We supply racked consumables to research and clinical laboratories, and want our own 200 µl universal pipette tip.
It is a single-use tip for hand-held air-displacement pipettes, and the only thing that touches the sample.

1. Deliver 1 to 200 µl. At 200 µl, keep at least 2 mm of air between liquid and pipette, however hard the tip was pushed on.
2. Fit the standard shaft: 4.75 mm across its end, widening 0.07 mm per mm, seated 7 mm deep (±0.5) by an ordinary push. Also seal on shafts of the same taper with a 4.55 mm end, which may go deeper.
3. On the standard shaft, need at most 40 N to mount and 30 N to eject. Stay airtight with 0.5 N sideways at the tip's end.
4. Give the flat ejector sleeve a top face 6.4 to 7.4 mm across.
5. Hang in our existing 96-place rack: 4.9 mm holes at 9 mm pitch, 40 mm clear below the deck and 18 mm above it. Users mount tips straight from the rack, pushing with up to 67 N.
6. Reach 30 mm into a vessel with a 5 mm opening.
7. Refills come loose in bags. Tips must not jam inside one another, and gloved fingers must hold them by the top.
8. Show the liquid level, part drops cleanly and not drip when carrying 200 µl of water.
9. Survive 20 minutes at 121 °C in an autoclave, and contact with water, buffers, ethanol and dilute bleach. Nothing may leach into the sample.
10. Volume is 100 million a year. Aim for a factory cost under 0.5 US cent each without the rack, and at most 0.3 g.
11. We are a cleanroom plastics moulder. One press is free for 5,000 hours a year, with room for 32 tips a shot. Nobody can handle tips one by one.

---

**What the tip has to do at once**

The top must stretch onto a shaft, seal, and let go again. The bottom must be a slim, clean passage. Between them, something must rest on the rack deck while a user pushes down with 67 N. All of this has to cost less than half a cent, so I start from one moulding with no separate seal.

The press time sets the pace. 100 million tips at 32 a shot is 3.1 million shots, and 5,000 hours allows 5.8 s for each. I plan on 5 s, which takes about 4,340 hours. That calls for thin walls throughout.

**Fitting 200 µl between the deck and the shaft**

The deck hole is 4.9 mm, so the cone below it can be 4.7 mm across at most if it is to drop in freely. With 0.35 mm walls, the bore there is 4.0 mm, tapering to the orifice.

One option is to hold all the liquid below the deck. With a 0.5 mm orifice that needs a cone about 42 mm long, and the rack has only 40 mm. I make the cone 35 mm long instead. It holds π/3 × 35 × (0.25² + 0.25 × 2 + 2²) = 167 µl, and the remaining 33 µl rises 2.5 mm into the collar above the deck.

The collar is 16 mm high, which fits under the 18 mm lid space. The full liquid level is then 13.5 mm below the rim, well under a shaft seated at 7 mm. The whole tip is 51 mm long.

**Sealing without a hard push**

The simplest socket is a plain taper that touches the shaft all the way up. At 0.04 mm of press on the diameter, the hoop strain is 0.04/4.85 = 0.8%. Stretching 5.7 mm of a 0.52 mm wall that far presses on the shaft with 2π × 1,400 MPa × 0.008 × 0.52 × 5.7, or about 210 N. At a friction of 0.2 that takes about 50 N to mount, over the 40 N limit. A soft seal ring would cut the force, but it adds a second material and an assembly step that the price cannot carry.

So I keep the taper but touch it only at rounded rings, 0.6 mm wide and 0.05 mm high. Their crests lie on a taper of 5.2 mm at the rim, narrowing 0.07 mm per mm, the same as the shaft. At 7 mm deep that taper measures 4.71 mm against the shaft's 4.75 mm, which gives the 0.04 mm press. The wall between the rings stays 0.03 mm a side clear of the shaft.

Two rings sit at 3 and 5.5 mm deep, both on the flank of the seated shaft. I estimate that each presses with about 50 N. Mounting then takes 2 × 50 × (0.2 + 0.035) = 24 N, and ejecting 2 × 50 × (0.2 − 0.035) = 17 N.

Two rings also stop the tip from rocking. A force of 0.5 N at the end acts 45.5 mm below the lower ring, and the 2.5 mm spacing turns it into 9 to 10 N at each ring. That takes up to 1.3 N/mm off one side of a ring that presses with about 50/(π × 4.9) = 3.2 N/mm all round.

A third ring at 9 mm serves the slimmer shafts. One with a 4.55 mm end reaches the same press at 9.9 mm deep, past all three rings.

The taper's half angle is 2°, against a friction angle of about 11°, so the tip stays on without a latch. The mouth opens to 5.5 mm over the top 1.3 mm to guide the shaft in.

**A collar that stretches, stands and doesn't jam**

The collar wall is 0.46 to 0.48 mm thick behind the two upper rings. Six ribs run down it from the rim to the shoulder. A solid collar out to the same diameter would be about 0.9 mm thick at the lower ring, roughly doubling the hoop stiffness and slowing the shot. Lengthwise ribs add little hoop stiffness, and they give gloved fingers something to hold.

The ribs also stop nesting. The collar's lower end is 5.3 mm across and would slip into another tip's 5.5 mm mouth and wedge there. The rib ends measure 5.8 mm across, so they land on the rim instead.

The square end of the collar and the rib ends form the shoulder that sits on the deck. Outside the 4.9 mm hole they bear on about 4 mm², so 67 N gives about 17 MPa, a little over half the yield of about 30 MPa.

The rim is a flat band 7.3 mm across and 0.4 mm high. At 9 mm pitch, neighbouring rims stand 1.7 mm apart.

**An orifice that holds water and lets go of drops**

A full tip holds a water column 37.5 mm high, or 370 Pa. Surface tension at the edge of a 0.5 mm orifice can hold 4 × 0.072/0.0005 = 580 Pa, so the column has a margin while the face round the orifice stays dry. If water spreads to that face's 0.9 mm edge, surface tension holds only 320 Pa and the pipette's suction must carry the rest.

The outside bevels from 1.25 to 0.9 mm over the last 0.9 mm. That leaves a land only 0.2 mm wide for a drop to cling to. A narrower land would not fill reliably in the mould.

**Polypropylene, and how it is moulded**

Polystyrene is clear and cheap but softens near 100 °C, below the autoclave. Polycarbonate survives, but it costs more and is stiffer, which raises the mounting force. Virgin, undyed medical polypropylene takes the heat and the listed liquids, stretches safely and is clear enough in thin walls to show the level.

Each tip is injection moulded around a polished core pin. The outside narrows steadily from rim to end, ribs included, so a one-piece cavity sleeve draws off along the axis and leaves no lengthwise seam. The parting line lies under the rim's band. The sealing rings are shallow grooves in the core. Their undercut is about 2% of the diameter, so the warm tip strips off over them.

Gating at the orifice would leave a scar where drops must part. I put two opposed gates in the heads of two ribs, under the rim. Melt then runs from the thick end to the thin one, and pushes evenly on the slender pin. The pin's 0.5 mm end runs in a bush, which keeps the orifice central and vents the last place to fill.

**From mould to rack**

There are no bought parts and nothing to assemble. The tips are stripped off the cores, checked by camera for straightness and an open orifice, dropped end first into racks or bagged loose, and packed.

**Check against the brief**

1. Capacity and air gap: met. The gap must be at least 2 mm. It is 5.5 mm with the standard shaft driven 8 mm deep and about 2.5 mm with a slim shaft pushed 11 mm deep, which on three rings would take about 35 × 0.12/0.04 = 105 N, well over a 67 N push. Delivery of 1 µl is to be tested.
2. Shaft fit: met at 7 mm deep, with 0.04 mm of press, but missed at 6.5 mm, where only 0.005 mm is left for the seal. Depth at an ordinary push and sealing on slim shafts are to be tested.
3. Forces and side load: an estimated 24 N on and 17 N off at 7 mm deep, but missed at 7.5 mm, where the press is 0.075 mm and they rise to about 44 and 31 N. The leak check at 0.5 N is to be tested; a seat at 6.5 mm is unlikely to pass it. Before release, the misses here and in item 2 need a thinner collar wall behind the two upper rings and a slightly narrower socket, tested at both depths; on the present wall no socket size suits both, as the 0.07 mm by which the press varies is alone worth 24 × 0.07/0.04 = 42 N of mounting force. The thinner wall may be harder to fill. The model still has the present, thicker wall and wider socket.
4. Ejector face: met, 7.3 mm where 6.4 to 7.4 mm is allowed.
5. Rack: met, with 35 of the 40 mm below the deck, 16 of the 18 mm above it and about 17 MPa on the shoulder at 67 N, under the yield of about 30 MPa.
6. Reach: met, 35 mm at no more than 4.7 mm across, for 30 mm through a 5 mm opening.
7. Loose refills: rib ends block jamming by size, 5.8 mm against a 5.5 mm mouth; this and glove grip are to be tested in bagged tips.
8. Liquid: holding water, clean drops and a visible level are to be tested.
9. Autoclave, chemicals and leaching: the material suits them; to be tested on moulded tips.
10. Mass: met, 0.24 g of at most 0.3 g. Cost: not costed; the single piece, thin walls and polypropylene serve it, but resin, press time, tooling, checking and packing must be added up against 0.5 cent before release.
11. Press time: fits at 5 s a shot; the cycle is to be tested. Handling: meant for machines only, which are still to be specified.

One weak spot stays open. A 67 N push can drive the shaft about 8 mm deep, where the collar strains 2.3% and takes some permanent set. Ejecting then takes up to 17 × 0.11/0.04 = 47 N, over the 30 N limit. A thinner wall won't cure that, as the shaft only goes deeper. The buyer must be asked whether the limit holds after such a push.

I accept some others. Slim shafts press on three rings and will need more force. Ethanol has too little surface tension to hang unaided, so it relies on the pipette's airtight column. The thin end bends if pressed on a vessel floor. The tip also needs a rack with holes close to 4.9 mm: in holes near 5.8 mm the ribs would wedge.

design.py (build123d, millimetres) builds the pieces and their assembly, and ends with product, the parts list, where each made piece names the folder of its shop programs. Its other words: bodies: what moves as one, the first standing still; order: each copy with the way it comes from, and how far; stands: false if it is held, hung or bolted down; yearly: how many are made in a year; spec: the ratings, loads, sizes and flows of such a product.

FILE: design.py
"""200 µl universal pipette tip: one polypropylene moulding, upright, with its orifice on z = 0."""

from build123d import *


LENGTH = 51

# Collar; depths run down from the rim, on which the ejector pushes
RIM_D, RIM_H = 7.3, 0.4
FLARE_D, FLARE_DEPTH = 6.2, 1.4
STEP_DEPTH, STEP_H = 7, 0.5
STEP_UPPER_D, STEP_LOWER_D = 5.7, 5.5
COLLAR_END_D, COLLAR_H = 5.3, 16
SHOULDER_Z = LENGTH - COLLAR_H

# Ribs; their ends and the collar's are the shoulder on which the tip hangs in its rack
RIB_COUNT, RIB_EDGE_R = 6, 0.2
RIB_ROOT_R = 0.12
RIB_TOP_D, RIB_TOP_W = 7.25, 0.9
RIB_END_D, RIB_END_W = 5.8, 0.6
DECK_HOLE_D = 4.9

# Liquid cone and bevelled end
CONE_D = 4.7
CONE_BORE = 4  # 200 µl stands 2.5 above the shoulder
BEVEL_D, BEVEL_H = 1.25, 0.9
END_D = 0.9
ORIFICE_D = 0.5

# Socket to the standard "tip 200", for the pipette shaft "tip cone 200".
# The rings' crests lie on the standard's taper; the wall is relieved by their height, so that only they touch the shaft
SOCKET_D, SOCKET_TAPER, SOCKET_DEPTH = 5.2, 0.07, 10  # taper on the diameter
SEAT_DEPTH = 7  # end of the seated shaft, with 0.04 of press
MOUTH_D = 5.5
LEAD_IN = 1.3
SEAL_DEPTHS = (SEAT_DEPTH - 4, SEAT_DEPTH - 1.5)  # two rings on the shaft's flank seal it and keep the tip from rocking
DEEP_RING_DEPTH = 9  # for slimmer shafts, which go further in
RING_W, RING_H = 0.6, 0.05  # round, to strip off the core


def socket_point(depth, proud=0):
    """(r, z) on the socket's relieved wall at a depth, or so far proud of it."""
    return (SOCKET_D - SOCKET_TAPER * depth) / 2 + RING_H - proud, LENGTH - depth


def make_bore():
    """The room inside: orifice, liquid cone, socket and lead-in."""
    with BuildPart() as bore:
        with BuildSketch(Plane.XZ):
            Polygon(
                (0, 0),
                (ORIFICE_D / 2, 0),
                (CONE_BORE / 2, SHOULDER_Z),
                socket_point(SOCKET_DEPTH),
                socket_point(LEAD_IN),
                (MOUTH_D / 2, LENGTH),
                (0, LENGTH),
                align=None,
            )
            # Sealing rings
            for depth in (*SEAL_DEPTHS, DEEP_RING_DEPTH):
                with BuildLine():
                    ring = ThreePointArc(socket_point(depth - RING_W / 2), socket_point(depth, RING_H), socket_point(depth + RING_W / 2))
                    Line(ring @ 0, ring @ 1)
                make_face(mode=Mode.SUBTRACT)
        revolve(axis=Axis.Z)
    return bore.part


def make_rib():
    """A rib with rounded edges; it narrows from the rim to the shoulder, for draft."""
    with BuildPart() as rib:
        for z, across, width in ((SHOULDER_Z, RIB_END_D, RIB_END_W), (LENGTH - RIM_H, RIB_TOP_D, RIB_TOP_W)):
            with BuildSketch(Plane.XY.offset(z)):
                RectangleRounded(across / 2, width, RIB_EDGE_R, align=(Align.MIN, Align.CENTER))
        loft(ruled=True)
    return rib.part


def make_tip():
    with BuildPart() as tip:
        # Bevel, cone, stepped collar wall, flare and rim
        with BuildSketch(Plane.XZ):
            Polygon(
                (0, 0),
                (END_D / 2, 0),
                (BEVEL_D / 2, BEVEL_H),
                (CONE_D / 2, SHOULDER_Z),
                (COLLAR_END_D / 2, SHOULDER_Z),
                (STEP_LOWER_D / 2, LENGTH - STEP_DEPTH - STEP_H),
                (STEP_UPPER_D / 2, LENGTH - STEP_DEPTH),
                (FLARE_D / 2, LENGTH - FLARE_DEPTH),
                (RIM_D / 2, LENGTH - RIM_H),
                (RIM_D / 2, LENGTH),
                (0, LENGTH),
                align=None,
            )
        revolve(axis=Axis.Z)

        # Ribs, blended into the wall along their roots
        with PolarLocations(0, RIB_COUNT):
            add(make_rib())
        roots = tip.edges(Select.NEW).filter_by(lambda edge: edge.bounding_box().size.Z > RIB_ROOT_R)
        fillet(roots, RIB_ROOT_R)

        add(make_bore(), mode=Mode.SUBTRACT)
    return tip.part


if __name__ == "__main__":
    assembly = Compound(children=[
        Location((0, 0, 0)) * make_tip(),  # Tip-1
    ])

# Handling: places on the tip, travels in mm and forces in N
ON_RIM = [(RIM_D + MOUTH_D) / 4, 0, LENGTH]
ON_COLLAR = [0, 0, LENGTH - COLLAR_H / 2]
WEDGE = 0.6  # the last of the shaft's stroke, in which the collar stretches
LIFT, DIP, WIPE, EJECT = 40, 3, 10, 4
MOUNT_N, EJECT_N, WIPE_N, WEIGHT_N, RATED_N = 24, 17, 0.05, 0.0024, 67  # on and off at a friction of 0.2
SOCKET_GRIP = ["friction of the shaft in the two stretched sealing rings"]

product = {
    "name": "200 µl universal pipette tip",
    "yearly": 100_000_000,
    "pieces": {"Tip": {"folder": "tip", "material": "PP medical", "finish": "clear"}},
    "bodies": {"tip": ["Tip-1"]},
    "order": [{"put": ["Tip-1"]}],
    "stands": False,
    "spec": {
        "size": [RIM_D, RIM_D, LENGTH],
        "grams": 0.24,
        "mates": [["Tip-1", "tip 200"]],
        "wetted": ["Tip-1"],
        "meets": ["water", "ethanol", "bleach", "autoclave"],
        "range_c": [2, 121],
        # Water rises only to 13.5 below the rim; above it the passage carries the pipette's air
        "flows": [{"of": "water", "bar": 0.05, "in": [0, 0, BEVEL_H / 2], "out": [0, 0, LENGTH - LEAD_IN], "bore": ORIFICE_D}],
        "loads": [{"on": "Tip-1", "newtons": RATED_N, "way": [0, 0, -1], "at": ON_RIM}],
        "acts": [
            {"act": "tip on", "mate": "tip cone 200", "from": 0, "to": SEAT_DEPTH, "grip": "Tip-1", "at": ON_COLLAR,
             "by": SOCKET_GRIP, "curve": [[0, 0], [SEAT_DEPTH - WEDGE, 0], [SEAT_DEPTH, MOUNT_N]], "source": "worked"},
            {"act": "lift", "mate": f"maker's own deck with {DECK_HOLE_D} mm holes", "from": 0, "to": LIFT, "grip": "Tip-1", "at": ON_COLLAR,
             "by": ["weight"], "curve": [[0, WEIGHT_N], [LIFT, WEIGHT_N]], "source": "worked"},
            {"act": "dip and draw", "mate": "sample", "from": 0, "to": DIP, "grip": "Tip-1", "at": ON_COLLAR,
             "by": ["weight", "suction"], "curve": [[0, -WEIGHT_N], [DIP, -WEIGHT_N]], "source": "worked"},
            {"act": "dispense and wipe off", "mate": "vessel wall", "from": 0, "to": WIPE, "grip": "Tip-1", "at": ON_COLLAR,
             "by": ["friction of the bevel on the wall"], "curve": [[0, WIPE_N], [WIPE, WIPE_N]], "source": "worked"},
            {"act": "tip eject", "mate": "tip cone 200", "from": 0, "to": EJECT, "grip": "Tip-1", "at": ON_RIM,
             "by": SOCKET_GRIP, "curve": [[0, EJECT_N], [WEDGE, 0], [EJECT, 0]], "source": "worked"},
        ],
    },
}
